We want our own hydraulic linear drive for below-deck autopilots, the sort that pushes the tiller of a heavy cruising yacht for days on end. Plan on 400 a year. We turn and mill marine fittings, and there are two people on the assembly bench. Keep build cost under €900 each and all tooling together under €25,000.

It has to drop into existing boats. The steering shelf has four M8 bolts on a 76.2 mm square, and the tiller takes a 20 mm pin at 267 mm radius. Pivot to pin is 690 mm with the rudder straight, and stroke is 300 mm. Shelf and tiller can be out of line by 4 degrees up or down. There's only 160 mm of headroom above the shelf, and it gets splashed, though there's drier bulkhead space within half a metre. Keep the whole thing under 11 kg dry. The customer's control box has a reversible 12 V output (35 A steady, 70 A for a few seconds) and a separate on/off 12 V output. It does all the sensing and thinking.

I need 6 kN steady and 11.8 kN peak, both ways, at 30 mm/s. If a sea hits the rudder harder than the peak, the drive has to give way, not break. When the pilot is engaged but not steering, it should hold 6 kN and creep less than 5 mm a minute. When the pilot drops out or loses power, the helmsman must have the wheel at once, with less than 300 N of drag at the tiller pin at 100 mm/s.

The designer's answer:

**1. What the tiller asks of the oil**

A 300 mm stroke on a 267 mm tiller turns the rudder asin(150/267) = 34° each way. Useful power is 6 kN × 0.03 m/s = 180 W, and the control box can give 12 V × 35 A = 420 W. Two load cases size the structure: peak push at full reach, 840 mm from pivot to pin, and peak pull on the threads.

**2. Only the ram lives by the rudder**

Motor, pump and reservoir could ride on the ram. But a 172 mm upright bottle doesn't fit under 160 mm, and a brushed motor would sit in the splashes. So the ram goes on the shelf, and pump and bottle go on the dry bulkhead. Pressure hoses of about 0.9 m join them.

**3. One rod and a 40 mm bore**

A rod through both ends would give equal speeds, but its tail would need 300 mm behind the piston, where the pivot is. A single 20 mm rod it is.

- Areas are 1,257 mm² pushing and 942 mm² pulling, so the peak needs about 95 and 125 bar.
- A 32 mm bore would need 241 bar to pull, above the 200 bar of the hose ends.
- Treated as a bare 20 mm column over the full 840 mm, the 316 rod buckles at 21 kN. By the same rule a 16 mm rod manages 8.7 kN, below the peak.

**4. Oil to the far end without a pipe**

An outside pipe would be exposed and need two more joints. Instead a 45 mm liner stands inside a 55 mm barrel of 47 mm bore, and oil for the rod side runs through the 1 mm gap. Both are 6061. Barrel hoop stress at the seal bore is 12.5 × 47.5/(2 × 3.75) = 79 MPa. The gland clamps the liner against the valve block, and a 0.5 mm seam at its cap takes up length errors. A riser meets the top of the gap and both cylinder ports stand on top, so stroking the ram drives the air out.

**5. A pump that reverses with its motor**

The control box reverses its output, so a reversible gear pump needs no directional solenoid valve.

- Two 17-tooth gears of module 1, 8 mm wide, move 2π × 17 × 8 = 854 mm³ a turn. At 2,900 rpm that is 41 cm³/s, or 33 mm/s out before leakage.
- Steady pull needs 6.4 MPa × 854/2π = 0.87 N·m from a motor rated at 1 N·m. Peak pull needs 1.7 N·m of its 2 N·m. Friction must fit in the rest.
- The gears run with 0.02 mm of end play, because leakage at 125 bar would eat the speed.

**6. Hold, give way, let go**

- *Hold:* two ball check valves in the pump's port block trap the oil. Pump pressure shifts a 10 mm shuttle that lifts the opposite ball, with an area advantage of 4.4 over the ball's 4.76 mm contact circle. It also opens the suction side to the reservoir, because the rod displaces 94 cm³ per stroke.
- *Give way:* two relief valves in the ram are shimmed to 95 and 125 bar, which is 11.9 kN one way and 11.8 kN the other.
- *Let go:* a solenoid spool in the ram joins both cylinder ends to the reservoir line when its current stops. Placed at the pump, it would send 126 cm³/s of hand-steering oil through 5 mm hoses at 6.4 m/s. In the ram, the oil takes short drillings and about 33 mm² of port opening. The bottle's outlet is a plain adaptor without a valve: the rod's oil needs that line and the reliefs empty into it, so a tap left shut there would lock the helm.

**7. Thrust into the shelf**

The ram's axis is 52 mm above the shelf, so peak thrust tips the foot with 620 N·m. Over the 76.2 mm pattern, with the ram square to it, that is 4.1 kN on each of two M8 bolts. The foot is ductile iron, 101.6 mm square. A 316 post carries a sealed 20 mm spherical bearing, and a conical collar on the post stops the tilt at 5.2°. The tiller end is a bought stainless ball eye.

**8. Hoses under 160 mm**

Straight hose ends on the top ports would reach about 131 mm above the shelf, even on short adaptors, before the hose began to bend. Square elbows turn the hoses back over the pivot and top out near 143 mm at full tilt. The four hoses are braided PTFE. The motor has two 4 mm² cores in one sheath, and the clutch has its own two-core lead.

**9. Making it at 400 a year**

The tooling limit decides most of this. Only the foot, bottle and cap get tools, and the rest is made from bar, tube, sheet and wire. A cast valve block would need a fourth tool and still have every bore machined.

- *Sand cast, then milled:* foot. It has 2° of draft and a blended step under its cone.
- *Milled 6061:* valve block, port block, gear housing and pump cover. Cross drillings are closed with taper screw plugs.
- *Turned:* post, pivot bolt, barrel, liner, gland, rod, piston, bronze bush, coil cover, plugs and the laminate coupling. Outside threads get relief grooves.
- *Turned, hardened and ground 16MnCr5:* clutch sleeve and spool, shuttle and valve seats. The gears are also hobbed.
- *Laser cut and bent:* 2 mm steel pump foot and sprung stainless bottle clip.
- *Blow moulded:* HDPE bottle. *Injection moulded:* PP cap.
- *Coiled:* five springs.
- *Bought:* motor, solenoid, pivot bearing, rod end, hoses, fittings, seals and fasteners.

**10. Assembly and service**

1. Press the post into the foot and tighten its nut.
2. Plug the block's drillings. Fit bearing, reliefs, clutch cartridge, spring, spool and solenoid.
3. Screw the piston to the rod and push it into the liner from the rear, so its seal never crosses the ports.
4. Fit liner, barrel, gland and rod end to the block.
5. Build port block and gear pump, close them with four screws, then bolt the head to the motor with two long ones.
6. Fit the hose adaptor to the bottle, with its nut put in through the wide mouth, then the cap, and snap the bottle into its clip.
7. Set the ram on its post and tighten the pivot bolt. Connect the hoses, fill, and stroke the air out.

For service, the two long screws release the whole pump head unopened. One nut releases the clutch coil. The bottle has to be emptied before its hose comes off.

**11. Check against the brief**

- Stroke, reach and mounting: met. 300 mm, 540 to 840 mm from pivot to pin, 20 mm eye, 76.2 mm pattern.
- Thrust of 6 and 11.8 kN: to be tested, but the peak pull is missed as set. Pulling leaves only 13 to 15% of the motor's torque for all friction. The pull relief opens at 11.8 kN before the seals' friction is taken off, so both reliefs must be shimmed higher by that friction, once measured, which loads motor and cylinder a little more.
- 30 mm/s: missed. With thin, warm oil the estimate is 29 mm/s out at 6 kN, and at 11.8 kN it is slower still, because the motor slows and more oil leaks. It needs a faster motor with more torque, chosen from the pump's measured leakage and kept within 35 and 70 A; it may weigh and cost more. That is only a sixth more current than the present motor's 30 and 60 A, so if no motor gets by on it, the pump must leak less too.
- Gives way above the peak: to be tested. The reliefs open at 11.8 to 11.9 kN, but how far the force climbs in a sudden blow isn't known. Once measured, it has to be checked against the strength of rod, post and shelf bolts before release.
- Creep: to be tested. Estimate 3 mm a minute.
- Wheel freed at once: to be tested. Without current the spring opens the bypass, and the rod's oil has a line to the reservoir without a tap. But the bottle travels full with its vent plugged, and a plug left in could block that oil and hold the helm. The fitter must pull it once the bottle stands upright; a warning tag for it isn't in the model yet. The model below also still has the slower motor, the low relief settings and the clutch's thin force margin, and it can't go into production until all four are put right.
- Hand-steering drag: to be tested. Estimate 150 N plus the seals' friction.
- Days on end in the damp: to be tested, for motor heat, brush wear and corrosion.
- Tilt of 4°: met at the pivot, missed over a long flat shelf. Downwards, a flat shelf that runs on under the nose stops the ram at 3.1°, and one that reaches under the extended rod end stops it at 2.8°, so such a shelf needs a cut-out that leaves it strong enough for the peak thrust. Packing under the foot won't do: it lifts the pivot but not the tiller pin, so the ram slopes more and gains little room. Do the buyer's shelves reach that far?
- Headroom: met, about 143 mm without packing under the foot.
- Dry mass: 9.5 kg by estimate with the present motor, to be weighed with the faster one.
- Current: to be tested. The present motor is rated at 30 A steady and 60 A peak, and the faster one will take more. The clutch takes 1 A from its own output.
- Build cost and tooling: not costed. Bar-cut pieces, three tools and bought standard parts serve it, but €900 a drive and €25,000 of tooling both need quotes.
- 400 a year with two people: not shown. The bench hours for one drive have to be timed.

Two weak spots remain. A hot solenoid on a low battery is estimated at 15 N against a spring that rises to 14 N, which leaves 1 N for the spool's friction. The clutch needs a stronger solenoid, or a softer spring that still frees the spool, and an early test. Gears, clutch spool and shuttle are ground to match their own bores, so they are replaced as sets.

design.py (build123d, millimetres) builds the pieces and their assembly, and ends with product, the parts list, where each made piece names the folder of its shop programs. Its other words: bodies: what moves as one, the first standing still; joins: how the copies of a body hold; joints: a tree, each at 0 in the pose drawn; holds_by: the pair that keeps a setting, or hand, or load; loose: taken away before the rest moves; stops: copies that meet at the end of a range; couples: gears, screws, belts and cables; followers: pushed along until they touch; springs: their two ends; cables: drawn only; order: each copy with the way it comes from, and how far; show: about six seconds of the product at work; stands: false if it is held, hung or bolted down; mounted: what a wall, door or bench holds; comes_out: pulls right out; part_of: the larger machine; carries: the load of its use; yearly: how many are made in a year; spec: the ratings, loads, sizes and flows of such a product; turn: leaves its place by turning; drives: what moves each axis; tools: tool points with their payload; tolerances: datums, sizes and fits that matter, by piece. Part 1 of 3:

FILE: design.py
"""Split hydraulic linear autopilot drive, 300 mm stroke: ram, reversing pump, bottle reservoir and four hoses."""

import math

from build123d import *


# ---------------------------------------------------------------- standard threads and seal grooves
G14 = (13.16, 1.337)  # G1/4 oil port, ISO 228
G14_DRILL, G14_DEPTH, G14_DRILL_DEPTH = 11.8, 11.5, 13.6
JIC4 = (11.11, 1.27)  # 7/16-20 UNF hose swivel, ISO 8434-2
M4, M5, M6, M8, M10 = (4, 0.7), (5, 0.8), (6, 1), (8, 1.25), (10, 1.5)
M8F, M10F, M14F, M16F, M20F, M22F, M50F = (8, 1), (10, 1), (14, 1), (16, 1.5), (20, 1.5), (22, 1.5), (50, 1.5)
RELIEF_CUT = 2.3  # what the relief of a 1.5 pitch takes off the diameter, DIN 76
CORD, RING_W, RING_DEPTH = 1.5, 2, 1.15  # O-rings of 1.5 and their grooves
BIG_CORD, BIG_RING_W, BIG_RING_DEPTH = 2, 2.65, 1.6
PRESS, SLIP, RUN, PILOT_PLAY = 0.03, 0.05, 0.03, 0.08  # on the diameter: interference, slip fit, running fit, pilots in the anodised liner
REAM_STOCK, REAM_SHORT, GRIND_STOCK = 0.2, 0.5, 0.16
POINT = 0.3  # height of a drill's point over its diameter

# ---------------------------------------------------------------- ram: lengths run forward from the pivot
AXIS_H, NOSE, STROKE, CLOSED, RUN_OUT = 52, 457, 300, 540, 27
TILT, TILT_STOP, SWIVEL, DROOP = 5, 5.2, (-14, 90), 3.1

FOOT_W, FOOT_T, FOOT_R, FOOT_PITCH, FOOT_HOLE, FOOT_DRAFT, FOOT_BLEND = 101.6, 15, 12, 76.2, 8.5, 2, 2
CONE_D, CONE_TOP_D, CONE_H, CONE_STEP = 66, 43, 25, 2.5
POST_D, POST_FLANGE_D, POST_FLANGE_TOP, POST_COLLAR_TOP, POST_SHOULDER_D, POST_TAP = 22, 39, 28, 38, 24, 20
POST_BASE, POST_SPIGOT_AT, POST_RELIEF_W, POST_UNDERCUT = 0.5, 16, 3.15, 0.2
NUT_ROOM_D, NUT_ROOM_DEPTH, POST_NUT_AF, POST_NUT_H = 44, 11.5, 30, 10  # the nut, at 180 N m, keeps the post's flange shut on the foot at peak thrust
PIVOT_BORE, PIVOT_OD, PIVOT_W, PIVOT_RING_W, PIVOT_BALL = 20, 35, 16, 12, 29  # GE 20, ISO 12240-1
PIVOT_SEAT = PIVOT_OD - 0.02
CLIP_GROOVE_D, CLIP_GROOVE_W, CIRCLIP_T = 37, 1.6, 1.5  # DIN 472
BOLT_AF, BOLT_HEAD_H = 24, 5
BOLT_SHANK_D, BOLT_SHANK_L, BOLT_THREAD_L = 24, 12.5, 18

BLOCK_FRONT, BLOCK_REAR, BLOCK_NEAR, BLOCK_FAR, BLOCK_TOP, BLOCK_BOTTOM = 54, 20, -62, 36, 19, -21
BLOCK_CORNER, BLOCK_INSIDE_R, BLOCK_EDGE = 4, 5.5, 3
LUG_R, LUG_ROOT, LUG_BORE = 25, 26, 28
VALVE_X = -(BLOCK_FRONT + BLOCK_REAR) / 2
PAD_L, PAD_W, PAD_TOP, PAD_ROOT, PORT_Y = 66, 28, 28, 20, 12.5
WEDGE_W, WEDGE_L, STUB = 36, 30, 26.4
BOSS_D, BOSS_L, BOSS_NOSE_D, BOSS_NOSE_L = 26, 10, 22, 5
OILWAY, DRAIN_D, DROP_SHIFT, FEED_SHIFT, FEED_Z = 5, 8, 3, 6, -15
WAY_D, RISER_D, RISER_AT, RISER_LEAN = 7, 6, 25, 8
FEED_PLUG_L, FEED_TAP, WAY_PLUG_L, WAY_TAP = 6, 7.5, 8, 9.5  # taper screw plugs close the drillings

BARREL_D, BARREL_WALL, BARREL_START, CAP_L, CAP_R = 55, 4, 56, 16, 3
SEAM = 0.5  # the gland tightens on the liner, and the seam at its cap takes up the tubes' errors of length, 0.2 on each
BARREL_L = NOSE - CAP_L - SEAM - BARREL_START
SEAL_BORE, TUBE_THREAD_L, TUBE_CORE_D, TUBE_CORE_L, TUBE_SEAL_L = 47.5, 12.2, 48.4, 14.5, 23
UNDERCUT_D, UNDERCUT_W, SPIGOT_THREAD, SPIGOT_RING, SPIGOT_LAND = 47.45, 2.65, 12, 17.5, 21.5
NECK_D, NECK_END, SPIGOT_END, LINER_RING, DISH_D, DISH_DEPTH = 44, 26, 33, 29, 35, 1
BORE, LINER_D, LINER_EDGE, LINER_HOLE, LINER_HOLE_AT, GLAND_END = 40, 45, 0.3, 4, 8.75, 28
LINER_L = BARREL_L + SEAM - NECK_END - SPIGOT_LAND
BUSH_D, BUSH_L, CUP_D, CUP_ROOM, CUP_L, WIPER_L, WIPER_SUNK, GLAND_THROAT = 30, 24, 28, 6.3, 5.7, 7, 3, 20.3
BUSH_PRESS, BUSH_CLOSE, GLAND_SWELL = 0.09, 0.04, 0.06  # its interference, what that takes off its bore, and what it adds to the gland's land and pilot
PIN_HOLE, PIN_HOLE_DEPTH, PIN_HOLE_PITCH = 4, 5, 40
ROD_D, ROD_FINISHED = 20, 19.94
ROD_SEAT_D, ROD_SEAT_L, ROD_TAIL, ROD_THREAD_L, ROD_RELIEF_L, ROD_RAMP, ROD_RELIEF_R = 16.5, 5, 24.5, 25, 5, 2, 1
ROD_AF, ROD_FLAT_L = 17, 8  # spanner flats; they stop short of the wiper's lip when the ram is closed
ROD_DOG_D, ROD_TIP, EYE_LOCK_AT, EYE_LOCK_L = 13, 31.5, 28.3, 6  # the rod end's lock screw bears on the plain tip
PISTON_D, PISTON_L, PISTON_NOSE_D, PISTON_NOSE_L, PISTON_SEAT_L, PISTON_PIN_PITCH, LOCK_SCREW_L = 39.6, 24, 35, 4.5, 6, 26, 10
BAND_AT, BAND_W, BAND_ROOT, GLYD_AT, GLYD_W, GLYD_ROOT, GLYD_BORE = 2.5, 9.7, 37, 14.2, 3.15, 32.5, 36.6
EYE_REACH, EYE_D, EYE_T, EYE_SHANK_D, EYE_COLLAR_D, EYE_COLLAR_L, EYE_AF, EYE_TAP = 77, 50, 13, 26, 29, 16, 27, 32
ROD_L = CLOSED - EYE_REACH - BARREL_START - SPIGOT_END - PISTON_L

# clutch cartridge: heights from the block's far face
SLEEVE_L, SLEEVE_AF, SLEEVE_HEX, SLEEVE_FLANGE, SLEEVE_THREAD, CAVITY_RECESS, CAVITY_TAP, CAVITY_DRILL = 69, 24, 7, 1.5, 10.5, 23, 12.2, 14.6
GALLERY_D, GALLERY_W, CLUTCH_PORT, CLUTCH_PORT_ANGLES, CLUTCH_STROKE = 15, 8, 4.5, (0, 60, 120), 3.5
CLUTCH_OPENING = 1.7  # how far the spool's grooves uncover the ports with the coil off; the rest of the stroke is overlap
GALLERIES = [PORT_Y - BLOCK_FAR, -PORT_Y - BLOCK_FAR]
SLEEVE_LANDS, SLEEVE_RINGS = [19.5, 18.5, 17.5], [-18, -37, -58]  # stepped, so that no O-ring is dragged over a port
CAVITY_STEPS = [GALLERY_W / 2 + 1 - z for z in GALLERIES] + [SLEEVE_L + 1]
SPOOL_D, SPOOL_TOP, SPOOL_END, SPOOL_NECK, SPOOL_GROOVE_W, SPOOL_HEAD, HEAD_ROOM = 12, -8, -57, 9.5, 5, 5, 19
SPOOL_PLAY = 0.008  # each spool is ground to match its honed sleeve
SPOOL_BORE, SPOOL_BORE_L, SPOOL_HOLE, SPOOL_VENT, SPOOL_HEAD_HOLE = 7, 34, 3.5, 3, 2.5
BALANCE_AT, BALANCE_W, BALANCE_DEPTH = (3.5, 8.5), 0.5, 0.3  # grooves that keep the pressure from clamping the spool to one side
CLUTCH_SPRING = dict(wire=0.9, outer=11, active_coils=4, free_length=18, fitted_length=CAVITY_STEPS[-1] + SPOOL_END)  # 8 N open, 14 N shut
RECESS_D, FINE_NECK_D, FINE_THREAD_END, FINE_TAP, FINE_CORE = 15, 12.7, 7, 8, 13  # M14 x 1 with an O-ring under the head
COVER_D, COVER_L, COVER_BORE, COVER_WALL, COVER_R, STUD_HOLE, LEAD_HOLE, LEAD_AT = 31, 43, 28, 4, 2, 8.5, 5.5, 10.8
STUD_L, GROMMET_D, GROMMET_H = 10.5, 7, 1.5
CORE_D, CORE_FLANGE, CORE_AF, PLUNGER_D, PLUNGER_L, PLUNGER_TOP, PUSH_PIN = 18, 3, 24, 13, 20, 34, 6
POLE_RIM, POLE_TIP, POLE_CONE, POLE_RING_END = 3.4, 0.2, 20, 17  # the pole's conical rim evens the force over the stroke
POLE_GAP, REAR_GAP, PLUNGER_WAY, PLUNGER_WAY_AT = 0.2, 1, 2, 4.7  # the pin keeps the plunger off the iron at both ends, and oil passes through it
COIL_D, COIL_PLAY = COVER_BORE - 0.2, 0.3  # the coil is potted in its cover, which the nut draws onto the core tube

# relief valves: heights from the ram's axis
RELIEF_Y, RELIEF_SHIFT, RELIEF_RECESS, RELIEF_TAP = -51, 6.5, 11, 14.5
RELIEF_SEAT_D, RELIEF_FLOOR, RELIEF_SEAT, RELIEF_CAGE_D, RELIEF_CAGE_BORE, RELIEF_ORIFICE, RELIEF_WINDOW, RELIEF_INLET = 8, -11, -7, 7, 5.3, 2, 2.5, 3
RELIEF_BALL, RELIEF_LIFT, RELIEF_NOSE, RELIEF_PIN = 5, 0.6, 6.3, 2.8
RELIEF_CONE, RELIEF_CONE_D = 130, 2.2  # the lapped seat: its included angle and its outer diameter
RELIEF_SHIM = 0.3  # chosen on the test bench, from none to 0.6: 0.1 is 5 bar
RELIEF_HEAD_D, RELIEF_HEAD_H, RELIEF_KEY, RELIEF_KEY_DEPTH = 12.6, 2, 5, 3.5
PUSH_SPRING = dict(wire=0.9, outer=5, active_coils=5, free_length=10.6, fitted_length=8.8)  # shimmed to open at 95 bar
PULL_SPRING = {**PUSH_SPRING, "free_length": 11.1}  # shimmed to open at 125 bar

# ---------------------------------------------------------------- pump: lengths run from the motor's front face
PUMP_X, PUMP_Y, PUMP_H, LAY = -287, 233, 42, 2
MOTOR_D, SHIELD_L, CAN_L, BELL_L, CAN_BORE = 77, 23.5, 89, 37.5, 68
MOTOR_L = SHIELD_L + CAN_L + BELL_L
BRUSH_AT, BRUSH_ANGLES, BRUSH_BOSS_D, BRUSH_BOSS_R, BRUSH_CAP_D, BRUSH_CAP_R = -131, (86, 176), 21, 47, 19, 62
BRUSH_SLOT, BRUSH_SLOT_DEPTH, BELL_BOSS_D, BELL_BOSS_L = 2, 1.5, 26, 2.5
TIE_R, TIE_ANGLES, LEAD_PLACE, LEAD_GLAND_L = 31.5, (15, 195), (-15, -17), 19
ARMATURE_D, STACK_L, MAGNET_L, MAGNET_BORE, COMMUTATOR_D, MOTOR_SHAFT = 52, 56, 66, 53, 28, 12
REGISTER_D, REGISTER_L, RECESS_L, MOTOR_TAP, WEEP_D, WEEP_AT = 30, 6, 14, 16, 3, -10
MOTOR_SCREWS = [(side * 25.5, 0) for side in (-1, 1)]  # they pass through the whole pump head, which comes off the motor unopened

PUMP_D, PUMP_AF, HOUSING_L, PUMP_COVER_L = 70, 62, 25, 16.5
MODULE, TEETH, GEAR_W, BACKLASH, TIP_PLAY, END_PLAY = 1, 17, 8, 0.06, 0.08, 0.02  # the gears are ground as a pair, to match their own pockets and bushes
CENTRES, POCKET_D = MODULE * TEETH, MODULE * (TEETH + 2)
SHAFT_D, SHAFT_BORE, SHAFT_VENT, JOURNAL_L, JOURNAL_R, GEAR_BUSH_D, BUSH_ROOM = 8, 3, 2, 8.5, 0.5, 10, 10
LIP_D, LIP_L, CAVITY_D, CAVITY_END = 22, 6, 20, 8.5
LIP_GROOVE_D, LIP_GROOVE_W, LIP_CIRCLIP_T = 23, 1.1, 1  # DIN 472
POCKET_TOLERANCE, GEAR_TOLERANCE = 0.01, 0.004  # plus or minus, on the housing's gear face and pocket floor, and on the gears' matched width and journals
TRAP_LAND, TRAP_W, TRAP_R, TRAP_DEPTH = 2.8, 4, 1.5, 0.8  # grooves that let trapped oil out of the mesh; the land between them is one base pitch, seen across
PUMP_PORT_Y, PUMP_PORT_D, PUMP_DRAIN_D, FACE_RING_R = 7.5, 5, 3, 12.3
COUPLING_D, COUPLING_L, COUPLING_AT, TANG_T, TANG_L, TANG_PLAY, TANG_SLOT_L = 18, 12, -14, 3, 5, 0.1, 11.5
HEAD_SCREWS = [(y, w) for y in (-16.5, 16.5) for w in (-5, 25)]
HOUSING_DOWELS, BLOCK_DOWELS = [(-22, 13), (22, 13)], [(-8, -6.5), (8, -6.5)]
DOWEL_D, DOWEL_L, DOWEL_HOLE, HEAD_TAP = 4, 10, 5.5, 11
M5_CLEAR, M5_BORE, M5_SINK = 5.5, 9.5, 5.5  # for ISO 4762 screws
BLEED_AT, BLEED_W, BLEED_TAP, BLEED_WAY = 7.5, -7.5, 9, 3  # this screw drains the seal's room; air leaves by the hose ports, which all stand on top

PORTS_W, PORTS_T, PORTS_TOP, PORTS_BOTTOM, PORTS_PITCH, PORTS_WAY = 80, 25, 33, -11, 28, 4
SHUTTLE_D, SHUTTLE_WAIST, LAND_IN, LAND_OUT, SHUTTLE_PIN, SHUTTLE_TIP, SHUTTLE_STROKE, SHUTTLE_PORT = 10, 6, 4.7, 7.2, 2.5, 18.7, 2, 6
SHUTTLE_PLAY = 0.025  # the bore's anodising takes 0.01 of it, and each shuttle is ground to match its own bore
CHECK_D, CHECK_SHOULDER, CHECK_SEAT, CHECK_END, CHECK_NOSE_D, CHECK_CAGE_D, CHECK_CAGE_BORE = 12, 14, 20, 31.4, 8, 9.5, 6.3  # the plug backs the cage
CHECK_ORIFICE, CHECK_WINDOW, CHECK_BALL, CHECK_LIFT, CHECK_PIN = 4.5, 3, 6, 1.8, 3
CHECK_CONE, CHECK_CONE_D = 75, 4.9  # the ground seat: its included angle and its outer diameter
CHECK_SPRING = dict(wire=0.3, outer=5, active_coils=5, free_length=10, fitted_length=7.5)  # opens at 0.25 bar, so that the ram can draw oil in
PLUG_D, PLUG_HEAD, PLUG_SINK_D, PLUG_SINK, PLUG_SLOT, PLUG_SLOT_DEPTH = 17, 2.5, 18, 1.5, 2, 1.5
PLUG_SEAT = PORTS_W / 2 - PLUG_SINK
PORT_RING, DRAIN_RING = 7, 4  # bores of the O-rings between cover and port block

SADDLE_T, SADDLE_R, SADDLE_ANGLE, SADDLE_WEB, SADDLE_W, SADDLE_L, SADDLE_AT = 2, 2, 30, 31, 104, 64, -65
SADDLE_SCREWS, SADDLE_HOLE, SADDLE_CORNER = 40, 4.5, 4
SLOT_W, SLOT_L, SLOT_Y, SLOT_PITCH, TAB_L, TAB_W, TAB_SLOT_L = 6.6, 10.5, 44.5, 52, 20, 15, 14

# ---------------------------------------------------------------- reservoir: heights from the bottle's base
BOTTLE_X, BOTTLE_Y = -254, 460
BOTTLE_D, BOTTLE_WALL, BOTTLE_SHOULDER, BOTTLE_L, BOTTLE_HEEL, BOTTLE_ROUND, BOTTLE_THROAT = 87, 2, 138, 168, 7, 10, 3
BEAD_AT, BEAD_W, BEAD_H = 112, 6, 0.7  # the bottle hangs in its clip by this bead
LID_D, LID_L, LID_TOP, LID_R, LID_VENT, LID_BORE, LID_DRAFT = 65, 26, 2.5, 2, 2, 60.1, 1
LID_RIBS, LID_RIB_R, LID_RIB_H, LID_BAND = 36, 1.2, 0.6, 2  # grip ribs, which run out in a band at the rim
GASKET_D, GASKET_T, LINER_T, LID_BEAD_D, LID_BEAD_W = 59.8, 2.2, 1.5, 58.8, 1.6  # the foam gasket, free and squeezed, and the bead that keeps it in the cap
BAFFLE_D, BAFFLE_DEPTH, GASKET_HOLE, GASKET_HOLE_AT = 48, 0.6, 1.5, 18  # air passes the gasket off centre, and crosses this room to the vent
BUNG_D, BUNG_HEAD, BUNG_NECK, BUNG_STEM, BUNG_L = 7, 1.2, 4, 2.5, 2  # the vent's plug for shipping
MOUTH_D, MOUTH_PITCH, MOUTH_TURNS, MOUTH_THREAD_AT, RIDGE_H, RIDGE_CREST, RIDGE_FLANK, LID_CREST_D, LID_LAG = 58, 4, 2, 153, 1, 1, 0.6, 58.8, 1.42
LID_AT = BOTTLE_L + LINER_T + LID_TOP - LID_L
OUTLET_OFFSET, OUTLET_HOLE, SEAL_T = 14, 13.5, 1.5  # a plain adaptor: a valve here could lock the helm
CLIP_AT, CLIP_W, CLIP_T, CLIP_R, CLIP_RISE, CLIP_WRAP, CLIP_FLARE, CLIP_FLARE_R, CLIP_TIP = 100, 22, 0.8, 5, 72, 63, 65, 6, 19
CLIP_HOLE, CLIP_PITCH, CLIP_CORNER, SHEATH_T, SHEATH_WRAP = 4.5, 38, 4, 0.8, 40
CLIP_PRELOAD = 12  # degrees that each arm is bent further than it sits on the bottle
BOTTLE_H = CLIP_T + BOTTLE_D / 2
CLIP_INSIDE = BOTTLE_D / 2 + SHEATH_T

# ---------------------------------------------------------------- hose fittings
WASHER_D, WASHER_T, FITTING_AF, FITTING_STUD, FITTING_WAY = 20.6, 2, 19, 11, 4.5
HEX_L, LONG_HEX_L, NIPPLE_L, NUT_GAP, TEE_H, TEE_BRANCH_H, TEE_AF, TEE_BRANCH = 6, 19, 11, 2, 47, 37, 14, 10
TEE_NECK_D, TEE_NECK_L, TEE_THREAD_L, TEE_RING_BORE, TEE_CORD = 11.2, 3.5, 8, 16.6, 2.4  # adjustable stud, ISO 1179-3
NUT_AF, NUT_L, TUBE_D, FERRULE_D, FERRULE_L, FERRULE_AT, ELBOW_H, ELBOW_R, ELBOW_REACH = 14, 14, 6, 10.5, 24, 17, 32, 12, 17
HOSE_D, MOTOR_CABLE_D, CLUTCH_CABLE_D = 8, 7, 4

UP = (Align.CENTER, Align.CENTER, Align.MIN)
DOWN = (Align.CENTER, Align.CENTER, Align.MAX)


def sind(a):
    return math.sin(math.radians(a))


def cosd(a):
    return math.cos(math.radians(a))


def tand(a):
    return math.tan(math.radians(a))


def broken(profile):
    """Radius and height of each corner of a turned profile. A row is (diameter, z), or (diameter, z, chamfer)."""
    points, out = [(row[0] / 2, row[1]) for row in profile], []
    for k, (row, (r, z)) in enumerate(zip(profile, points)):
        if len(row) == 2:
            out.append((r, z))
            continue
        for r1, z1 in (points[k - 1], points[(k + 1) % len(points)]):
            share = row[2] / math.hypot(r1 - r, z1 - z)
            out.append((r + (r1 - r) * share, z + (z1 - z) * share))
    return out


def half_section(outside, inside=()):
    """The sketch of a turned piece about Z; both profiles run upward."""
    rows = [*outside, *reversed(inside or [(0, outside[0][1]), (0, outside[-1][1])])]
    return Plane.XZ * Face(Wire.make_polygon(broken(rows)))


def ring_section(bore, outside, z, width):
    return half_section([(outside, z), (outside, z + width)], [(bore, z), (bore, z + width)])


def groove_sections(grooves, outside):
    """Grooves as (root diameter, z, width)."""
    return [ring_section(root, outside + 1, z, width) for root, z, width in grooves]


def hole_section(*steps, point=False):
    """A stepped hole that runs down from z = 0. Steps are (diameter, depth) or, for a taper, (diameter, depth, diameter there)."""
    rows, top = [], 0
    for d, depth, *taper in steps:
        rows += [(d, -top), (taper[0] if taper else d, -depth)]
        top = depth
    rows = [row for k, row in enumerate(rows) if k == 0 or row != rows[k - 1]]
    return half_section(rows[::-1], [(0, -top - point * POINT * rows[-1][0]), (0, 0)])


def round_corners(builder, fillets):
    """Fillets on a turned piece, as (diameter, z, radius)."""
    for d, z, radius in fillets:
        fillet([e for e in builder.edges().filter_by(GeomType.CIRCLE) if abs(2 * e.radius - d) + abs(e.arc_center.Z - z) < 0.01], radius)


def seat_cone(z, orifice, outer, angle, ball):
    """Heights of the rim of a seat's cone that rises from z, and of the centre of the ball in it."""
    apex = z - orifice / 2 / tand(angle / 2)
    return apex + outer / 2 / tand(angle / 2), apex + ball / 2 / sind(angle / 2)


def reamed(d, depth):
    return [(d + 0.6, 0.3, d), (d, depth), (d - REAM_STOCK, depth + REAM_SHORT)]


def bore_at(planes, *steps, point=False):
    """Cuts that hole from each plane's origin, against its normal."""
    for plane in planes:
        revolve(plane * hole_section(*steps, point=point), Axis(plane.origin, plane.z_dir), mode=Mode.SUBTRACT)


def facing(way, *origins):
    return [Plane(origin, z_dir=way) for origin in origins]


def on_face(z, points, way=1):
    return facing((0, 0, way), *[(x, y, z) for x, y in points])


def cross_holes(d, heights, length, angles=(0,)):
    with Locations([Location((0, 0, z)) * Rot(0, 0, a) * Rot(0, 90, 0) for z in heights for a in angles]):
        Cylinder(d / 2, length, mode=Mode.SUBTRACT)


def hexagon(af, z):
    return Plane.XY.offset(z) * Face(Wire.make_polygon([(af / math.sqrt(3) * cosd(a), af / math.sqrt(3) * sind(a)) for a in range(0, 360, 60)]))


def cut_hexagon(af, z, length):
    with BuildSketch(Plane.XY.offset(z)) as waste:
        Circle(af)
        RegularPolygon(af / 2, 6, major_radius=False, mode=Mode.SUBTRACT)
    extrude(waste.sketch, length, mode=Mode.SUBTRACT)


def make_ring(bore, outside, length, edge=0.0):
    """A bought bush, washer or ring, standing on z = 0."""
    with BuildPart() as ring:
        revolve(half_section([(outside, 0, edge), (outside, length, edge)] if edge else [(outside, 0), (outside, length)], [(bore, 0), (bore, length)]))
    return ring.part


G14_PORT = [(G14[0], G14_DEPTH), (G14_DRILL, G14_DRILL_DEPTH)]


# ================================================================ foot and pivot
def make_foot_casting(top=CONE_H):
    with BuildPart() as foot:
        with BuildSketch():
            RectangleRounded(FOOT_W, FOOT_W, FOOT_R)
        extrude(amount=FOOT_T, taper=FOOT_DRAFT)
        fillet(foot.edges().group_by(Axis.Z)[-1], FOOT_BLEND)
        root, step = CONE_D + 2 * CONE_STEP * tand(FOOT_DRAFT), FOOT_T + CONE_STEP
        revolve(half_section([(root, FOOT_T), (CONE_D, step), (CONE_D - (CONE_D - CONE_TOP_D) * (top - step) / (CONE_H - step), top)]))
        round_corners(foot, [(root, FOOT_T, FOOT_BLEND)])
    return foot.part


def make_foot():
    with BuildPart() as foot:
        add(make_foot_casting())
        with GridLocations(FOOT_PITCH, FOOT_PITCH, 2, 2):
            Hole(FOOT_HOLE / 2)
        bore_at(facing((0, 0, 1), (0, 0, CONE_H)), (POST_D + 1, 0.5, POST_D), (POST_D, CONE_H))
        bore_at(facing((0, 0, -1), (0, 0, 0)), (NUT_ROOM_D, NUT_ROOM_DEPTH))
    return foot.part


POST_SEAT = AXIS_H - PIVOT_W / 2
POST_TOP = POST_SEAT + PIVOT_W - 0.5
POST_COLLAR = [(round((PIVOT_SEAT - 2 * (AXIS_H - z) * sind(TILT_STOP)) / cosd(TILT_STOP), 1), z) for z in (POST_FLANGE_TOP, POST_COLLAR_TOP)]  # the lug's bore lies against it: the tilt stop
POST_NECK_D = PIVOT_BORE - 2 * POST_UNDERCUT  # DIN 509
POST = [(M20F[0], POST_BASE, 1.1), (M20F[0], POST_SPIGOT_AT), (POST_D + PRESS, POST_SPIGOT_AT, 0.5), (POST_D + PRESS, CONE_H), (POST_FLANGE_D, CONE_H, 0.3), (POST_FLANGE_D, POST_FLANGE_TOP, 0.3),
        *POST_COLLAR, (POST_SHOULDER_D, POST_COLLAR_TOP), (POST_SHOULDER_D, POST_SEAT, 0.2), (POST_NECK_D, POST_SEAT), (POST_NECK_D, POST_SEAT + 1.75), (PIVOT_BORE - 0.01, POST_SEAT + 2.5),
        (PIVOT_BORE - 0.01, POST_TOP, 0.8)]
POST_FILLETS = [(*POST_COLLAR[0], 2), (POST_SHOULDER_D, POST_COLLAR_TOP, 3), (POST_NECK_D, POST_SEAT, 1)]
POST_GROOVES = [(M20F[0] - RELIEF_CUT, POST_SPIGOT_AT - POST_RELIEF_W, POST_RELIEF_W)]
POST_HOLE = [(M10[0], POST_TAP), (M10[0] - M10[1], POST_TAP + 4)]


def make_pivot_post():
    with BuildPart() as post:
        revolve(half_section(POST))
        round_corners(post, POST_FILLETS)
        revolve(groove_sections(POST_GROOVES, M20F[0]), mode=Mode.SUBTRACT)
        bore_at(facing((0, 0, 1), (0, 0, POST_TOP)), *POST_HOLE, point=True)
    return post.part


BOLT = [(M10[0], -BOLT_THREAD_L, 1.1), (M10[0], 0), (BOLT_SHANK_D, 0, 0.2), (BOLT_SHANK_D, BOLT_SHANK_L), (BOLT_AF + 3.5, BOLT_SHANK_L),
        (BOLT_AF + 3.5, BOLT_SHANK_L + BOLT_HEAD_H - 1.2), (BOLT_AF - 1, BOLT_SHANK_L + BOLT_HEAD_H)]
BOLT_GROOVES = [(M10[0] - RELIEF_CUT, -3.15, 3.15)]


def make_pivot_bolt():
    with BuildPart() as bolt:
        revolve(half_section(BOLT))
        revolve(groove_sections(BOLT_GROOVES, M10[0]), mode=Mode.SUBTRACT)
        cut_hexagon(BOLT_AF, BOLT_SHANK_L, BOLT_HEAD_H)
    return bolt.part


def make_bearing_ball():
    with BuildPart() as ball:
        Sphere(PIVOT_BALL / 2 - 0.02)
        Box(PIVOT_OD, PIVOT_OD, PIVOT_W, mode=Mode.INTERSECT)
        bore_at(facing((0, 0, 1), (0, 0, PIVOT_W / 2)), (PIVOT_BORE + 1.2, 0.6, PIVOT_BORE), (PIVOT_BORE, PIVOT_W - 0.6), (PIVOT_BORE, PIVOT_W, PIVOT_BORE + 1.2))
    return ball.part


def make_bearing_race():
    with BuildPart() as race:
        revolve(half_section([(PIVOT_OD, -PIVOT_RING_W / 2, 0.4), (PIVOT_OD, PIVOT_RING_W / 2, 0.4)]))
        Sphere(PIVOT_BALL / 2, mode=Mode.SUBTRACT)
    return race.part


def make_circlip(groove, thickness, width):
    with BuildPart() as clip:
        with BuildSketch():
            Circle(groove / 2)
            with Locations((0.6, 0)):
                Circle(groove / 2 - width + 0.6, mode=Mode.SUBTRACT)
            Rectangle(groove, groove / 4, align=(Align.MIN, Align.CENTER), mode=Mode.SUBTRACT)
        extrude(amount=thickness)
    return clip.part


# ================================================================ valve block
def block_plan(near=BLOCK_NEAR, reach=BLOCK_FRONT + 12):
    """Cross bar and pivot lug from above, with a stub where the spigot stands."""
    lean = math.degrees(math.atan2(LUG_ROOT, -BLOCK_REAR) - math.acos(LUG_R / math.hypot(LUG_ROOT, BLOCK_REAR)))
    x, y = LUG_R * cosd(lean), LUG_R * sind(lean)
    with BuildSketch(mode=Mode.PRIVATE) as plan:
        with BuildLine():
            Polyline((x, y), (-BLOCK_REAR, LUG_ROOT), (-BLOCK_REAR, BLOCK_FAR), (-BLOCK_FRONT, BLOCK_FAR), (-BLOCK_FRONT, STUB), (-reach, STUB), (-reach, -STUB),
                     (-BLOCK_FRONT, -STUB), (-BLOCK_FRONT, near), (-BLOCK_REAR, near), (-BLOCK_REAR, -LUG_ROOT), (x, -y))
            ThreePointArc((x, -y), (LUG_R, 0), (x, y))
        make_face()
        fillet([v for v in plan.vertices() if round(v.Y) in (BLOCK_FAR, near) or round(v.X) == -reach], BLOCK_CORNER)
        fillet([v for v in plan.vertices() if (round(v.X, 3), round(abs(v.Y), 3)) in ((-BLOCK_REAR, LUG_ROOT), (-BLOCK_FRONT, STUB))], BLOCK_INSIDE_R)
    return plan.sketch


def pad_plan(reach=BARREL_START + 1):
    """The oval port pad; its front runs out to the barrel's collar."""
    centre, r = (PAD_L - PAD_W) / 2, PAD_W / 2
    dx, dy = -BARREL_START - VALVE_X, PAD_ROOT - centre
    lean = math.degrees(math.atan2(dy, dx) - math.acos(r / math.hypot(dx, dy)))
    x, y = VALVE_X + r * cosd(lean), centre + r * sind(lean)
    with BuildSketch(mode=Mode.PRIVATE) as plan:
        with BuildLine():
            Polyline((x, y), (-BARREL_START, PAD_ROOT), (-reach, PAD_ROOT), (-reach, -PAD_ROOT), (-BARREL_START, -PAD_ROOT), (x, -y))
            ThreePointArc((x, -y), (VALVE_X, -PAD_L / 2), (VALVE_X + r, -centre))
            Line((VALVE_X + r, -centre), (VALVE_X + r, centre))
            ThreePointArc((VALVE_X + r, centre), (VALVE_X, PAD_L / 2), (x, y))
        make_face()
    return plan.sketch


SPIGOT = [(BARREL_D, BLOCK_FRONT - BARREL_START), (BARREL_D, 0, 0.4), (M50F[0], 0), (M50F[0], SPIGOT_THREAD - 1.3), (SEAL_BORE - SLIP, SPIGOT_THREAD), (SEAL_BORE - SLIP, SPIGOT_LAND, 0.6),
          (NECK_D, SPIGOT_LAND), (NECK_D, NECK_END, 0.2), (BORE - PILOT_PLAY, NECK_END), (BORE - PILOT_PLAY, SPIGOT_END, 0.7)]
SPIGOT_GROOVES = [(UNDERCUT_D, 0, UNDERCUT_W), (SEAL_BORE - 2 * BIG_RING_DEPTH, SPIGOT_RING, BIG_RING_W)]
LINER_GROOVE = (BORE - 2 * RING_DEPTH, LINER_RING, RING_W)
SPIGOT_TIP = BARREL_START + SPIGOT_END
RISER_TOP, RISER_FOOT = Vector(-BARREL_START - RISER_AT, 0, NECK_D / 2), Vector(RISER_LEAN - BARREL_START - RISER_AT, -PORT_Y, 0)
RISER_WAY, RISER_L = (RISER_FOOT - RISER_TOP).normalized(), (RISER_FOOT - RISER_TOP).length
FORWARD = Plane((0, 0, 0), x_dir=(0, 0, 1), z_dir=(-1, 0, 0))
SIDES = [(-1, PORT_Y), (1, -PORT_Y)]  # the push side feeds the forward relief valve, the pull side the rear one
RELIEF_HOLE = [(RELIEF_RECESS + 0.4, 0.2, RELIEF_RECESS), (RELIEF_RECESS, RING_W), (M10F[0], RELIEF_TAP), (M10F[0] - M10F[1], BLOCK_TOP - RELIEF_SEAT),
               (RELIEF_SEAT_D, BLOCK_TOP - RELIEF_FLOOR - REAM_SHORT), (RELIEF_SEAT_D - REAM_STOCK, BLOCK_TOP - RELIEF_FLOOR), (RELIEF_INLET, BLOCK_TOP - FEED_Z - 1)]
CAVITY_DRILLS = [(M22F[0] - M22F[1], CAVITY_DRILL), *[(d - 0.25, depth) for d, depth in zip(SLEEVE_LANDS, CAVITY_STEPS)]]
CAVITY = [(CAVITY_RECESS + 0.6, 0.3, CAVITY_RECESS), (CAVITY_RECESS, BIG_RING_W), (M22F[0], CAVITY_TAP), CAVITY_DRILLS[0],
          *[row for d, (wider, start), drill in zip(SLEEVE_LANDS, CAVITY_DRILLS, CAVITY_DRILLS[1:]) for row in ((wider, start + POINT * (wider - d), d), (d, drill[1] - REAM_SHORT), drill)]]
FEED_DEPTH, WAY_DEPTH, DRAIN_DEPTH = -PORT_Y - BLOCK_NEAR + 2, SPIGOT_TIP + VALVE_X - 5, BLOCK_FAR - SLEEVE_L - BLOCK_NEAR + BOSS_L


def make_valve_block():
    with BuildPart() as block:
        extrude(Plane.XY.offset(BLOCK_BOTTOM) * block_plan(), BLOCK_TOP - BLOCK_BOTTOM, dir=(0, 0, 1))
        fillet(block.edges().group_by(Axis.Z)[0] + block.edges().group_by(Axis.Z)[-1], BLOCK_EDGE)
        extrude(Plane.XY.offset(BLOCK_TOP) * pad_plan(), PAD_TOP - BLOCK_TOP, dir=(0, 0, 1))
        with BuildSketch(Plane.XZ):
            Polygon((-BLOCK_FRONT, BLOCK_BOTTOM), (-BLOCK_FRONT, -BARREL_D / 2), (WEDGE_L - BLOCK_FRONT, BLOCK_BOTTOM), align=None)
        extrude(amount=WEDGE_W / 2, both=True)
        split(bisect_by=Plane.YZ.offset(-BLOCK_FRONT), keep=Keep.TOP)
        with BuildSketch(Plane.XZ.offset(-BLOCK_NEAR)), Locations((VALVE_X, 0)):
            Circle(BOSS_D / 2)
        extrude(amount=BOSS_L - BOSS_NOSE_L)
        with BuildSketch(Plane.XZ.offset(-BLOCK_NEAR)), Locations((VALVE_X, 0)):
            Circle(BOSS_NOSE_D / 2)
        extrude(amount=BOSS_L)

        # spigot for barrel and liner
        spigot = FORWARD.offset(BARREL_START)
        revolve(spigot * half_section(SPIGOT), Axis.X)
        revolve([spigot * s for s in groove_sections([*SPIGOT_GROOVES, LINER_GROOVE], M50F[0])], Axis.X, mode=Mode.SUBTRACT)
        bore_at([FORWARD.offset(SPIGOT_TIP)], (DISH_D, DISH_DEPTH))

        # pivot bearing seat and circlip groove
        bore_at(facing((0, 0, -1), (0, 0, BLOCK_BOTTOM)), (PIVOT_SEAT + 2, 1, PIVOT_SEAT), (PIVOT_SEAT, PIVOT_RING_W / 2 - BLOCK_BOTTOM), (LUG_BORE, BLOCK_TOP - BLOCK_BOTTOM))
        revolve(ring_section(0, CLIP_GROOVE_D, -PIVOT_RING_W / 2 - CLIP_GROOVE_W, CLIP_GROOVE_W), mode=Mode.SUBTRACT)

        # clutch cavity, and the low-pressure port in line with it
        bore_at(facing((0, 1, 0), (VALVE_X, BLOCK_FAR, 0)), *CAVITY)
        bore_at(facing((0, -1, 0), (VALVE_X, BLOCK_NEAR - BOSS_L, 0)), *G14_PORT, (DRAIN_D, DRAIN_DEPTH))

        # each side: hose port, drop through the cavity, way to the cylinder, feed and relief valve
        for side, y in SIDES:
            bore_at(facing((0, 0, 1), (VALVE_X, y, PAD_TOP)), *G14_PORT)
            bore_at(facing((0, 0, 1), (VALVE_X + side * DROP_SHIFT, y, PAD_TOP)), (OILWAY, PAD_TOP - FEED_Z + 1), point=True)
            bore_at(facing((-1, 0, 0), (-SPIGOT_TIP, y, 0)), (WAY_D, WAY_DEPTH))
            bore_at(facing((0, -1, 0), (VALVE_X + side * FEED_SHIFT, BLOCK_NEAR, FEED_Z)), (M6[0], FEED_TAP), (OILWAY, FEED_DEPTH), point=True)
            bore_at(facing((0, 0, 1), (VALVE_X + side * RELIEF_SHIFT, RELIEF_Y, BLOCK_TOP)), *RELIEF_HOLE)
        bore_at(facing((0, 1, 0), (VALVE_X - FEED_SHIFT, BLOCK_FAR, FEED_Z)), (M6[0], FEED_TAP), (OILWAY, BLOCK_FAR + PORT_Y))

        # the pull side is plugged, and rises to the top of the gap round the liner, so that stroking the ram drives the air out of it
        bore_at(facing((-1, 0, 0), (DISH_DEPTH - SPIGOT_TIP, -PORT_Y, 0)), (M8F[0], WAY_TAP))
        bore_at(facing(-RISER_WAY, RISER_TOP - RISER_WAY * RISER_D), (RISER_D, RISER_L + RISER_D), point=True)
    return block.part


# ================================================================ cylinder
BARREL_MOUTH = [(M50F[0], TUBE_THREAD_L), (TUBE_CORE_D, TUBE_CORE_L), (TUBE_CORE_D, TUBE_CORE_L + 1.2, SEAL_BORE), (SEAL_BORE, TUBE_SEAL_L), (SEAL_BORE, TUBE_SEAL_L + 1, BARREL_D - 2 * BARREL_WALL)]
BARREL_EDGE = 0.4


def make_barrel():
    with BuildPart() as barrel:
        revolve(half_section([(BARREL_D, 0, BARREL_EDGE), (BARREL_D, BARREL_L, BARREL_EDGE)], [(BARREL_D - 2 * BARREL_WALL, 0), (BARREL_D - 2 * BARREL_WALL, BARREL_L)]))
        bore_at(facing((0, 0, 1), (0, 0, BARREL_L)) + facing((0, 0, -1), (0, 0, 0)), *BARREL_MOUTH)
    return barrel.part


LINER_MOUTHS = [(BORE + 1, 1.4, BORE), (BORE + 2 * LINER_EDGE, LINER_EDGE, BORE)]  # the seals enter at the rear; the front keeps its bore for the gland's pilot


def make_liner():
    with BuildPart() as liner:
        revolve(half_section([(LINER_D, 0, LINER_EDGE), (LINER_D, LINER_L, LINER_EDGE)], [(BORE, 0), (BORE, LINER_L)]))
        bore_at(facing((0, 0, -1), (0, 0, 0)), LINER_MOUTHS[0])
        bore_at(facing((0, 0, 1), (0, 0, LINER_L)), LINER_MOUTHS[1])
        cross_holes(LINER_HOLE, [LINER_L - LINER_HOLE_AT], LINER_D + 1, (0, 90))
    return liner.part


GLAND_LAND_D, GLAND_PILOT_D = SEAL_BORE - SLIP - GLAND_SWELL, BORE - PILOT_PLAY - GLAND_SWELL
GLAND = [(BARREL_D, -CAP_L), *SPIGOT[1:4], (GLAND_LAND_D, SPIGOT_THREAD), (GLAND_LAND_D, SPIGOT_LAND, 0.6), (GLAND_PILOT_D, SPIGOT_LAND), (GLAND_PILOT_D, GLAND_END, 0.7)]
GLAND_INSIDE = [(BUSH_D + 1, 0.5, BUSH_D), (BUSH_D, BUSH_L + 0.5), (CUP_D + 1, BUSH_L + 1.5, CUP_D), (CUP_D, BUSH_L + 0.5 + CUP_ROOM), (GLAND_THROAT, GLAND_END + CAP_L)]
WIPER_SEAT = [(CUP_D + 1, 0.5, CUP_D), (CUP_D, WIPER_SUNK + WIPER_L)]


def make_gland():
    with BuildPart() as gland:
        revolve(half_section(GLAND))
        fillet(gland.edges().sort_by(Axis.Z)[0], CAP_R)
        revolve(groove_sections(SPIGOT_GROOVES, M50F[0]), mode=Mode.SUBTRACT)
        bore_at(facing((0, 0, 1), (0, 0, GLAND_END)), *GLAND_INSIDE)
        bore_at(facing((0, 0, -1), (0, 0, -CAP_L)), *WIPER_SEAT)
        bore_at(facing((0, 0, -1), *[(s * PIN_HOLE_PITCH / 2, 0, -CAP_L) for s in (-1, 1)]), (PIN_HOLE, PIN_HOLE_DEPTH), point=True)
    return gland.part


BUSH = [(BUSH_D + BUSH_PRESS, 0, 0.5), (BUSH_D + BUSH_PRESS, BUSH_L, 0.5)]
BUSH_BORE = ROD_D + RUN + BUSH_CLOSE  # pressed in, it runs 0.06 clear of the chromed rod
BUSH_INSIDE = [(BUSH_BORE, 0, 0.5), (BUSH_BORE, BUSH_L, 0.5)]


def make_rod_bush():
    with BuildPart() as bush:
        revolve(half_section(BUSH, BUSH_INSIDE))
    return bush.part


def make_lip_seal(shaft, outside, length, squeeze):
    """A U-section seal with its hollow side toward +z."""
    mid = (shaft + outside) / 2
    with BuildPart() as seal:
        revolve(half_section([(outside, 0, 0.3), (outside, length - 2), (outside + squeeze, length - 0.7), (outside - 0.6, length), (mid + 1.4, length), (mid + 0.8, length / 2)],
                             [(shaft + 0.2, 0), (shaft + 0.2, length - 2), (shaft - 0.7, length - 0.7), (shaft + 0.6, length), (mid - 1.4, length), (mid - 0.8, length / 2)]))
    return seal.part


ROD_ROOT = M16F[0] - RELIEF_CUT
ROD = [(M16F[0], -ROD_TAIL, 1), (M16F[0], -ROD_SEAT_L), (ROD_SEAT_D - SLIP, -ROD_SEAT_L), (ROD_SEAT_D - SLIP, 0), (ROD_FINISHED, 0, 0.1), (ROD_FINISHED, ROD_L, 0.3),
       (ROD_ROOT, ROD_L), (ROD_ROOT, ROD_L + ROD_RELIEF_L - ROD_RAMP), (M16F[0], ROD_L + ROD_RELIEF_L), (M16F[0], ROD_L + ROD_THREAD_L, 1.1), (ROD_DOG_D, ROD_L + ROD_THREAD_L), (ROD_DOG_D, ROD_L + ROD_TIP, 0.5)]
ROD_FILLETS = [(ROD_ROOT, ROD_L, ROD_RELIEF_R)]
ROD_GROOVES = [(ROD_ROOT, -ROD_SEAT_L - 2.65, 2.65), (ROD_SEAT_D - 2 * RING_DEPTH, -3.3, RING_W)]


def make_rod():
    with BuildPart() as rod:
        revolve(half_section(ROD))
        round_corners(rod, ROD_FILLETS)
        revolve(groove_sections(ROD_GROOVES, ROD_D), mode=Mode.SUBTRACT)
        with Locations([(0, side * (ROD_AF + ROD_D) / 2, ROD_L) for side in (-1, 1)]):
            Box(ROD_D, ROD_D, ROD_FLAT_L, align=DOWN, mode=Mode.SUBTRACT)
    return rod.part


PISTON = [(PISTON_D, 0, 0.6), (PISTON_D, PISTON_L - PISTON_NOSE_L, 0.4), (PISTON_NOSE_D, PISTON_L - PISTON_NOSE_L), (PISTON_NOSE_D, PISTON_L, 0.4)]  # the nose leaves the liner's ports open
PISTON_SEAT = [(ROD_SEAT_D + 0.8, 0.7, ROD_SEAT_D), (ROD_SEAT_D, PISTON_SEAT_L)]
PISTON_PINS, LOCK_SCREW_AT = [(0, side * PISTON_PIN_PITCH / 2, 0) for side in (-1, 1)], BAND_AT + BAND_W / 2
PISTON_GROOVES = [(BAND_ROOT, BAND_AT, BAND_W), (GLYD_ROOT, GLYD_AT, GLYD_W)]


def make_piston():
    with BuildPart() as piston:
        revolve(half_section(PISTON))
        revolve(groove_sections(PISTON_GROOVES, PISTON_D), mode=Mode.SUBTRACT)
        bore_at(facing((0, 0, 1), (0, 0, PISTON_L)), *PISTON_SEAT, (M16F[0], PISTON_L))
        bore_at(facing((0, 0, -1), *PISTON_PINS), (PIN_HOLE, PIN_HOLE_DEPTH), point=True)
        bore_at(facing((1, 0, 0), (BAND_ROOT / 2, 0, LOCK_SCREW_AT)), (M5[0], BAND_ROOT / 2))
    return piston.part


def make_wear_band():
    with BuildPart() as band:
        revolve(ring_section(BAND_ROOT, BORE - SLIP, 0, BAND_W - 0.2), revolution_arc=354)
    return band.part


def make_rod_end():
    """About the ball's centre, with the shank toward +x."""
    with BuildPart() as eye:
        with BuildSketch():
            with BuildLine():
                ThreePointArc((0, EYE_D / 2), (-EYE_D / 2, 0), (0, -EYE_D / 2))
                TangentArc((0, -EYE_D / 2), (34, -9), tangent=(1, 0))
                Line((34, -9), (34, 9))
                TangentArc((0, EYE_D / 2), (34, 9), tangent=(1, 0))
            make_face()
        extrude(amount=EYE_T / 2, both=True)
        fillet(eye.edges().group_by(Axis.Z)[0] + eye.edges().group_by(Axis.Z)[-1], 1.5)
        revolve(Plane.YZ * half_section([(EYE_T - 1, 22), (EYE_SHANK_D, 33), (EYE_SHANK_D, EYE_REACH - EYE_COLLAR_L - 2), (EYE_COLLAR_D, EYE_REACH - EYE_COLLAR_L), (EYE_COLLAR_D, EYE_REACH, 0.8)]), Axis.X)
        with Locations((EYE_REACH - 10, 0, EYE_AF / 2 + 2), (EYE_REACH - 10, 0, -EYE_AF / 2 - 2)):
            Box(22, EYE_D, 4, mode=Mode.SUBTRACT)
        bore_at([Plane.YZ.offset(EYE_REACH)], (M16F[0], EYE_TAP))
        bore_at(facing((0, 0, -1), (EYE_REACH - EYE_LOCK_AT, 0, -EYE_SHANK_D / 2)), (M5[0], EYE_SHANK_D / 2))
        Sphere(PIVOT_BALL / 2, mode=Mode.SUBTRACT)
        revolve([ring_section(0, PIVOT_OD - 1, z, 1) for z in (EYE_T / 2 - 0.6, -EYE_T / 2 - 0.4)], mode=Mode.SUBTRACT)
    return eye.part


# ================================================================ clutch valve and solenoid
LAND_ENDS = [-SLEEVE_THREAD, *[z + GALLERY_W / 2 for z in GALLERIES], -SLEEVE_L]
SLEEVE_GROOVES = [*[(d - 2 * RING_DEPTH, z, RING_W) for d, z in zip(SLEEVE_LANDS, SLEEVE_RINGS)], *[(GALLERY_D, z - GALLERY_W / 2, GALLERY_W) for z in GALLERIES],
                  (CAVITY_RECESS - 2 * BIG_RING_DEPTH, -BIG_RING_W, BIG_RING_W)]
FINE_PORT = [(RECESS_D + 0.6, 0.3, RECESS_D), (RECESS_D, RING_W), (M14F[0], FINE_TAP)]


def sleeve_profile(stock=0.0):
    lands = [row for k in (2, 1, 0) for row in ((SLEEVE_LANDS[k] - SLIP + stock, LAND_ENDS[k + 1], 0.25), (SLEEVE_LANDS[k] - SLIP + stock, LAND_ENDS[k]))]
    return [*lands, (M22F[0], -SLEEVE_THREAD, 1.2), (M22F[0], 0), (SLEEVE_AF + 3, 0), (SLEEVE_AF + 3, SLEEVE_HEX, 1)]


def make_clutch_sleeve():
    with BuildPart() as sleeve:
        revolve(half_section(sleeve_profile()))
        revolve(groove_sections(SLEEVE_GROOVES, M22F[0]), mode=Mode.SUBTRACT)
        cut_hexagon(SLEEVE_AF, SLEEVE_FLANGE, SLEEVE_HEX)
        bore_at(facing((0, 0, 1), (0, 0, SLEEVE_HEX)), *FINE_PORT, (FINE_CORE, HEAD_ROOM), (FINE_CORE, HEAD_ROOM + POINT * (FINE_CORE - SPOOL_D), SPOOL_D), (SPOOL_D, SLEEVE_HEX + SLEEVE_L))
        cross_holes(CLUTCH_PORT, GALLERIES, GALLERY_D + 1, CLUTCH_PORT_ANGLES)
    return sleeve.part

def spool_profile(stock=0.0):
    d = SPOOL_D - SPOOL_PLAY
    return [(d - 0.4, SPOOL_END), (d - 0.4, SPOOL_END + 0.6), (d + stock, SPOOL_END + 1), (d + stock, SPOOL_TOP - SPOOL_HEAD, 0.2), (SPOOL_NECK, SPOOL_TOP - SPOOL_HEAD), (SPOOL_NECK, SPOOL_TOP, 0.2)]


SPOOL_EDGES = [z - CLUTCH_PORT / 2 + CLUTCH_OPENING for z in GALLERIES]
SPOOL_GROOVES = [[*[(SPOOL_D - 2 * BALANCE_DEPTH, edge + at, BALANCE_W) for at in BALANCE_AT], (SPOOL_NECK, edge - SPOOL_GROOVE_W, SPOOL_GROOVE_W)] for edge in SPOOL_EDGES]
SPOOL_HOLES, SPOOL_HEAD_HOLE_AT = [edge - SPOOL_GROOVE_W / 2 for edge in SPOOL_EDGES], SPOOL_TOP - SPOOL_HEAD / 2


def make_clutch_spool():
    with BuildPart() as spool:
        revolve(half_section(spool_profile()))
        for grooves in SPOOL_GROOVES:
            revolve(groove_sections(grooves, SPOOL_D), mode=Mode.SUBTRACT)
        bore_at(facing((0, 0, -1), (0, 0, SPOOL_END)), (SPOOL_BORE, SPOOL_BORE_L), point=True)
        bore_at(facing((0, 0, 1), (0, 0, SPOOL_TOP)), (SPOOL_VENT, SPOOL_TOP - SPOOL_END - SPOOL_BORE_L))
        cross_holes(SPOOL_HOLE, SPOOL_HOLES, SPOOL_D, (0, 90))
        cross_holes(SPOOL_HEAD_HOLE, [SPOOL_HEAD_HOLE_AT], SPOOL_D)
    return spool.part


def make_spring(spring):
    with BuildPart() as coil:
        revolve(ring_section(spring["outer"] - 2 * spring["wire"], spring["outer"], 0, spring["fitted_length"]))
    return coil.part


COIL_END = COVER_L - COVER_WALL
COIL_COVER = [(COVER_D, 0.5, 0.5), (COVER_D, COVER_L)]


def make_coil_cover():
    with BuildPart() as cover:
        revolve(half_section(COIL_COVER))
        fillet(cover.edges().sort_by(Axis.Z)[-1], COVER_R)
        bore_at(facing((0, 0, -1), (0, 0, 0.5)), (COVER_BORE + 0.6, 0.3, COVER_BORE), (COVER_BORE, COIL_END - 0.5), (STUD_HOLE, COVER_L))
        bore_at(facing((0, 0, 1), (LEAD_AT, 0, COVER_L)), (LEAD_HOLE, COVER_WALL))
    return cover.part


POLE_FACE = PLUNGER_TOP - PLUNGER_L - CLUTCH_STROKE - POLE_GAP
POLE_TOP = POLE_FACE + POLE_RIM
POLE_FLANK = [(CORE_D, POLE_TOP - ((CORE_D - PLUNGER_D) / 2 - POLE_TIP) / tand(POLE_CONE)), (PLUNGER_D + 2 * POLE_TIP, POLE_TOP)]


def make_pole():
    """Its flange leads the flux back from the cover."""
    with BuildPart() as pole:
        revolve(half_section([(M14F[0], -FINE_THREAD_END, 0.6), (M14F[0], -RING_W), (FINE_NECK_D, -RING_W), (FINE_NECK_D, 0), (COIL_D, 0), (COIL_D, CORE_FLANGE, 0.5), (CORE_D, CORE_FLANGE), *POLE_FLANK],
                             [(PUSH_PIN + 0.2, -FINE_THREAD_END), (PUSH_PIN + 0.2, POLE_FACE), (PLUNGER_D, POLE_FACE), (PLUNGER_D, POLE_TOP)]))
        Box(2 * COIL_D, CORE_AF, 2 * COVER_L, mode=Mode.INTERSECT)
    return pole.part


def make_pole_ring():
    """Non-magnetic, so that the flux passes through the plunger."""
    with BuildPart() as collar:
        revolve(half_section([POLE_FLANK[0], (CORE_D, POLE_RING_END)], [POLE_FLANK[1], (PLUNGER_D, POLE_TOP), (PLUNGER_D, POLE_RING_END)]))
    return collar.part


def make_core_tube():
    with BuildPart() as tube:
        revolve(half_section([(CORE_D, POLE_RING_END), (CORE_D, COIL_END, 0.5), (M8[0], COIL_END), (M8[0], COVER_L + STUD_L, 0.8)]))
        bore_at(on_face(POLE_RING_END, [(0, 0)], -1), (PLUNGER_D, PLUNGER_TOP - POLE_RING_END))
    return tube.part


def make_plunger():
    # The pin, with its collar and its rear end, is of non-magnetic stainless steel
    front, rear = PLUNGER_TOP - PLUNGER_L, PLUNGER_TOP - REAR_GAP
    with BuildPart() as plunger:
        revolve(half_section([(PUSH_PIN, SPOOL_TOP - SLEEVE_HEX, 0.3), (PUSH_PIN, front - POLE_GAP), (PUSH_PIN + 1, front - POLE_GAP), (PUSH_PIN + 1, front), (PLUNGER_D - 0.1, front, 0.1),
                              (PLUNGER_D - 0.1, rear, 0.3), (PUSH_PIN, rear), (PUSH_PIN, PLUNGER_TOP)]))
        bore_at(on_face(rear, [(PLUNGER_WAY_AT, 0)]), (PLUNGER_WAY, rear - front))
    return plunger.part


# ================================================================ relief valves
def relief_seat_profile(stock=0.0):
    d = RELIEF_SEAT_D + PRESS
    return [(d - 0.5, RELIEF_FLOOR), (d - 0.5, RELIEF_FLOOR + 0.5), (d + stock, RELIEF_FLOOR + 1), (d + stock, RELIEF_SEAT), (RELIEF_CAGE_D, RELIEF_SEAT), (RELIEF_CAGE_D, RELIEF_NOSE - 0.1, 0.2)]


RELIEF_WINDOW_Z = RELIEF_SEAT + 2
RELIEF_RIM, RELIEF_BALL_Z = seat_cone(RELIEF_SEAT, RELIEF_ORIFICE, RELIEF_CONE_D, RELIEF_CONE, RELIEF_BALL)


def make_relief_seat():
    with BuildPart() as seat:
        revolve(half_section(relief_seat_profile()))
        bore_at(facing((0, 0, 1), (0, 0, RELIEF_NOSE)), (RELIEF_CAGE_BORE, RELIEF_NOSE - RELIEF_RIM), (RELIEF_CONE_D, RELIEF_NOSE - RELIEF_SEAT, RELIEF_ORIFICE), (RELIEF_ORIFICE, RELIEF_NOSE - RELIEF_FLOOR))
        cross_holes(RELIEF_WINDOW, [RELIEF_WINDOW_Z], RELIEF_SEAT_D)
    return seat.part


RELIEF_PLUG = [(RELIEF_PIN, RELIEF_BALL_Z + RELIEF_BALL / 2 + RELIEF_LIFT, 0.3), (RELIEF_PIN, RELIEF_NOSE), (M10F[0], RELIEF_NOSE, 0.7),
               (M10F[0], BLOCK_TOP), (RELIEF_HEAD_D, BLOCK_TOP), (RELIEF_HEAD_D, BLOCK_TOP + RELIEF_HEAD_H, 0.5)]
RELIEF_PLUG_GROOVES = [(RELIEF_RECESS - 2 * RING_DEPTH, BLOCK_TOP - RING_W, RING_W)]
RELIEF_SPRING_AT = RELIEF_NOSE - RELIEF_SHIM - PUSH_SPRING["fitted_length"]


def make_relief_plug():
    with BuildPart() as plug:
        revolve(half_section(RELIEF_PLUG))
        revolve(groove_sections(RELIEF_PLUG_GROOVES, M10F[0]), mode=Mode.SUBTRACT)
        bore_at(facing((0, 0, 1), (0, 0, BLOCK_TOP + RELIEF_HEAD_H)), (RELIEF_KEY, RELIEF_KEY_DEPTH + 1), point=True)
        extrude(hexagon(RELIEF_KEY + 0.05, BLOCK_TOP + RELIEF_HEAD_H), RELIEF_KEY_DEPTH, dir=(0, 0, -1), mode=Mode.SUBTRACT)
    return plug.part


def make_ball(d):
    with BuildPart() as ball:
        Sphere(d / 2)
    return ball.part


# ================================================================ motor: x across, y up, z toward the pump
CAN_FRONT, CAN_REAR = -SHIELD_L, -SHIELD_L - CAN_L
STACK_AT = CAN_FRONT - CAN_L / 2
TIES = [(TIE_R * cosd(a), TIE_R * sind(a)) for a in TIE_ANGLES]
SADDLE_SEATS = [Plane((s * MOTOR_D / 2 * sind(SADDLE_ANGLE), -MOTOR_D / 2 * cosd(SADDLE_ANGLE), SADDLE_AT + k * SADDLE_SCREWS / 2), z_dir=(s * sind(SADDLE_ANGLE), -cosd(SADDLE_ANGLE), 0))
                for s in (-1, 1) for k in (-1, 1)]
BRUSHES = [Plane((0, 0, BRUSH_AT), x_dir=(0, 0, 1), z_dir=(cosd(a), sind(a), 0)) for a in BRUSH_ANGLES]
FRONT_BEARING, REAR_BEARING = -RECESS_L - 9, 2 - MOTOR_L
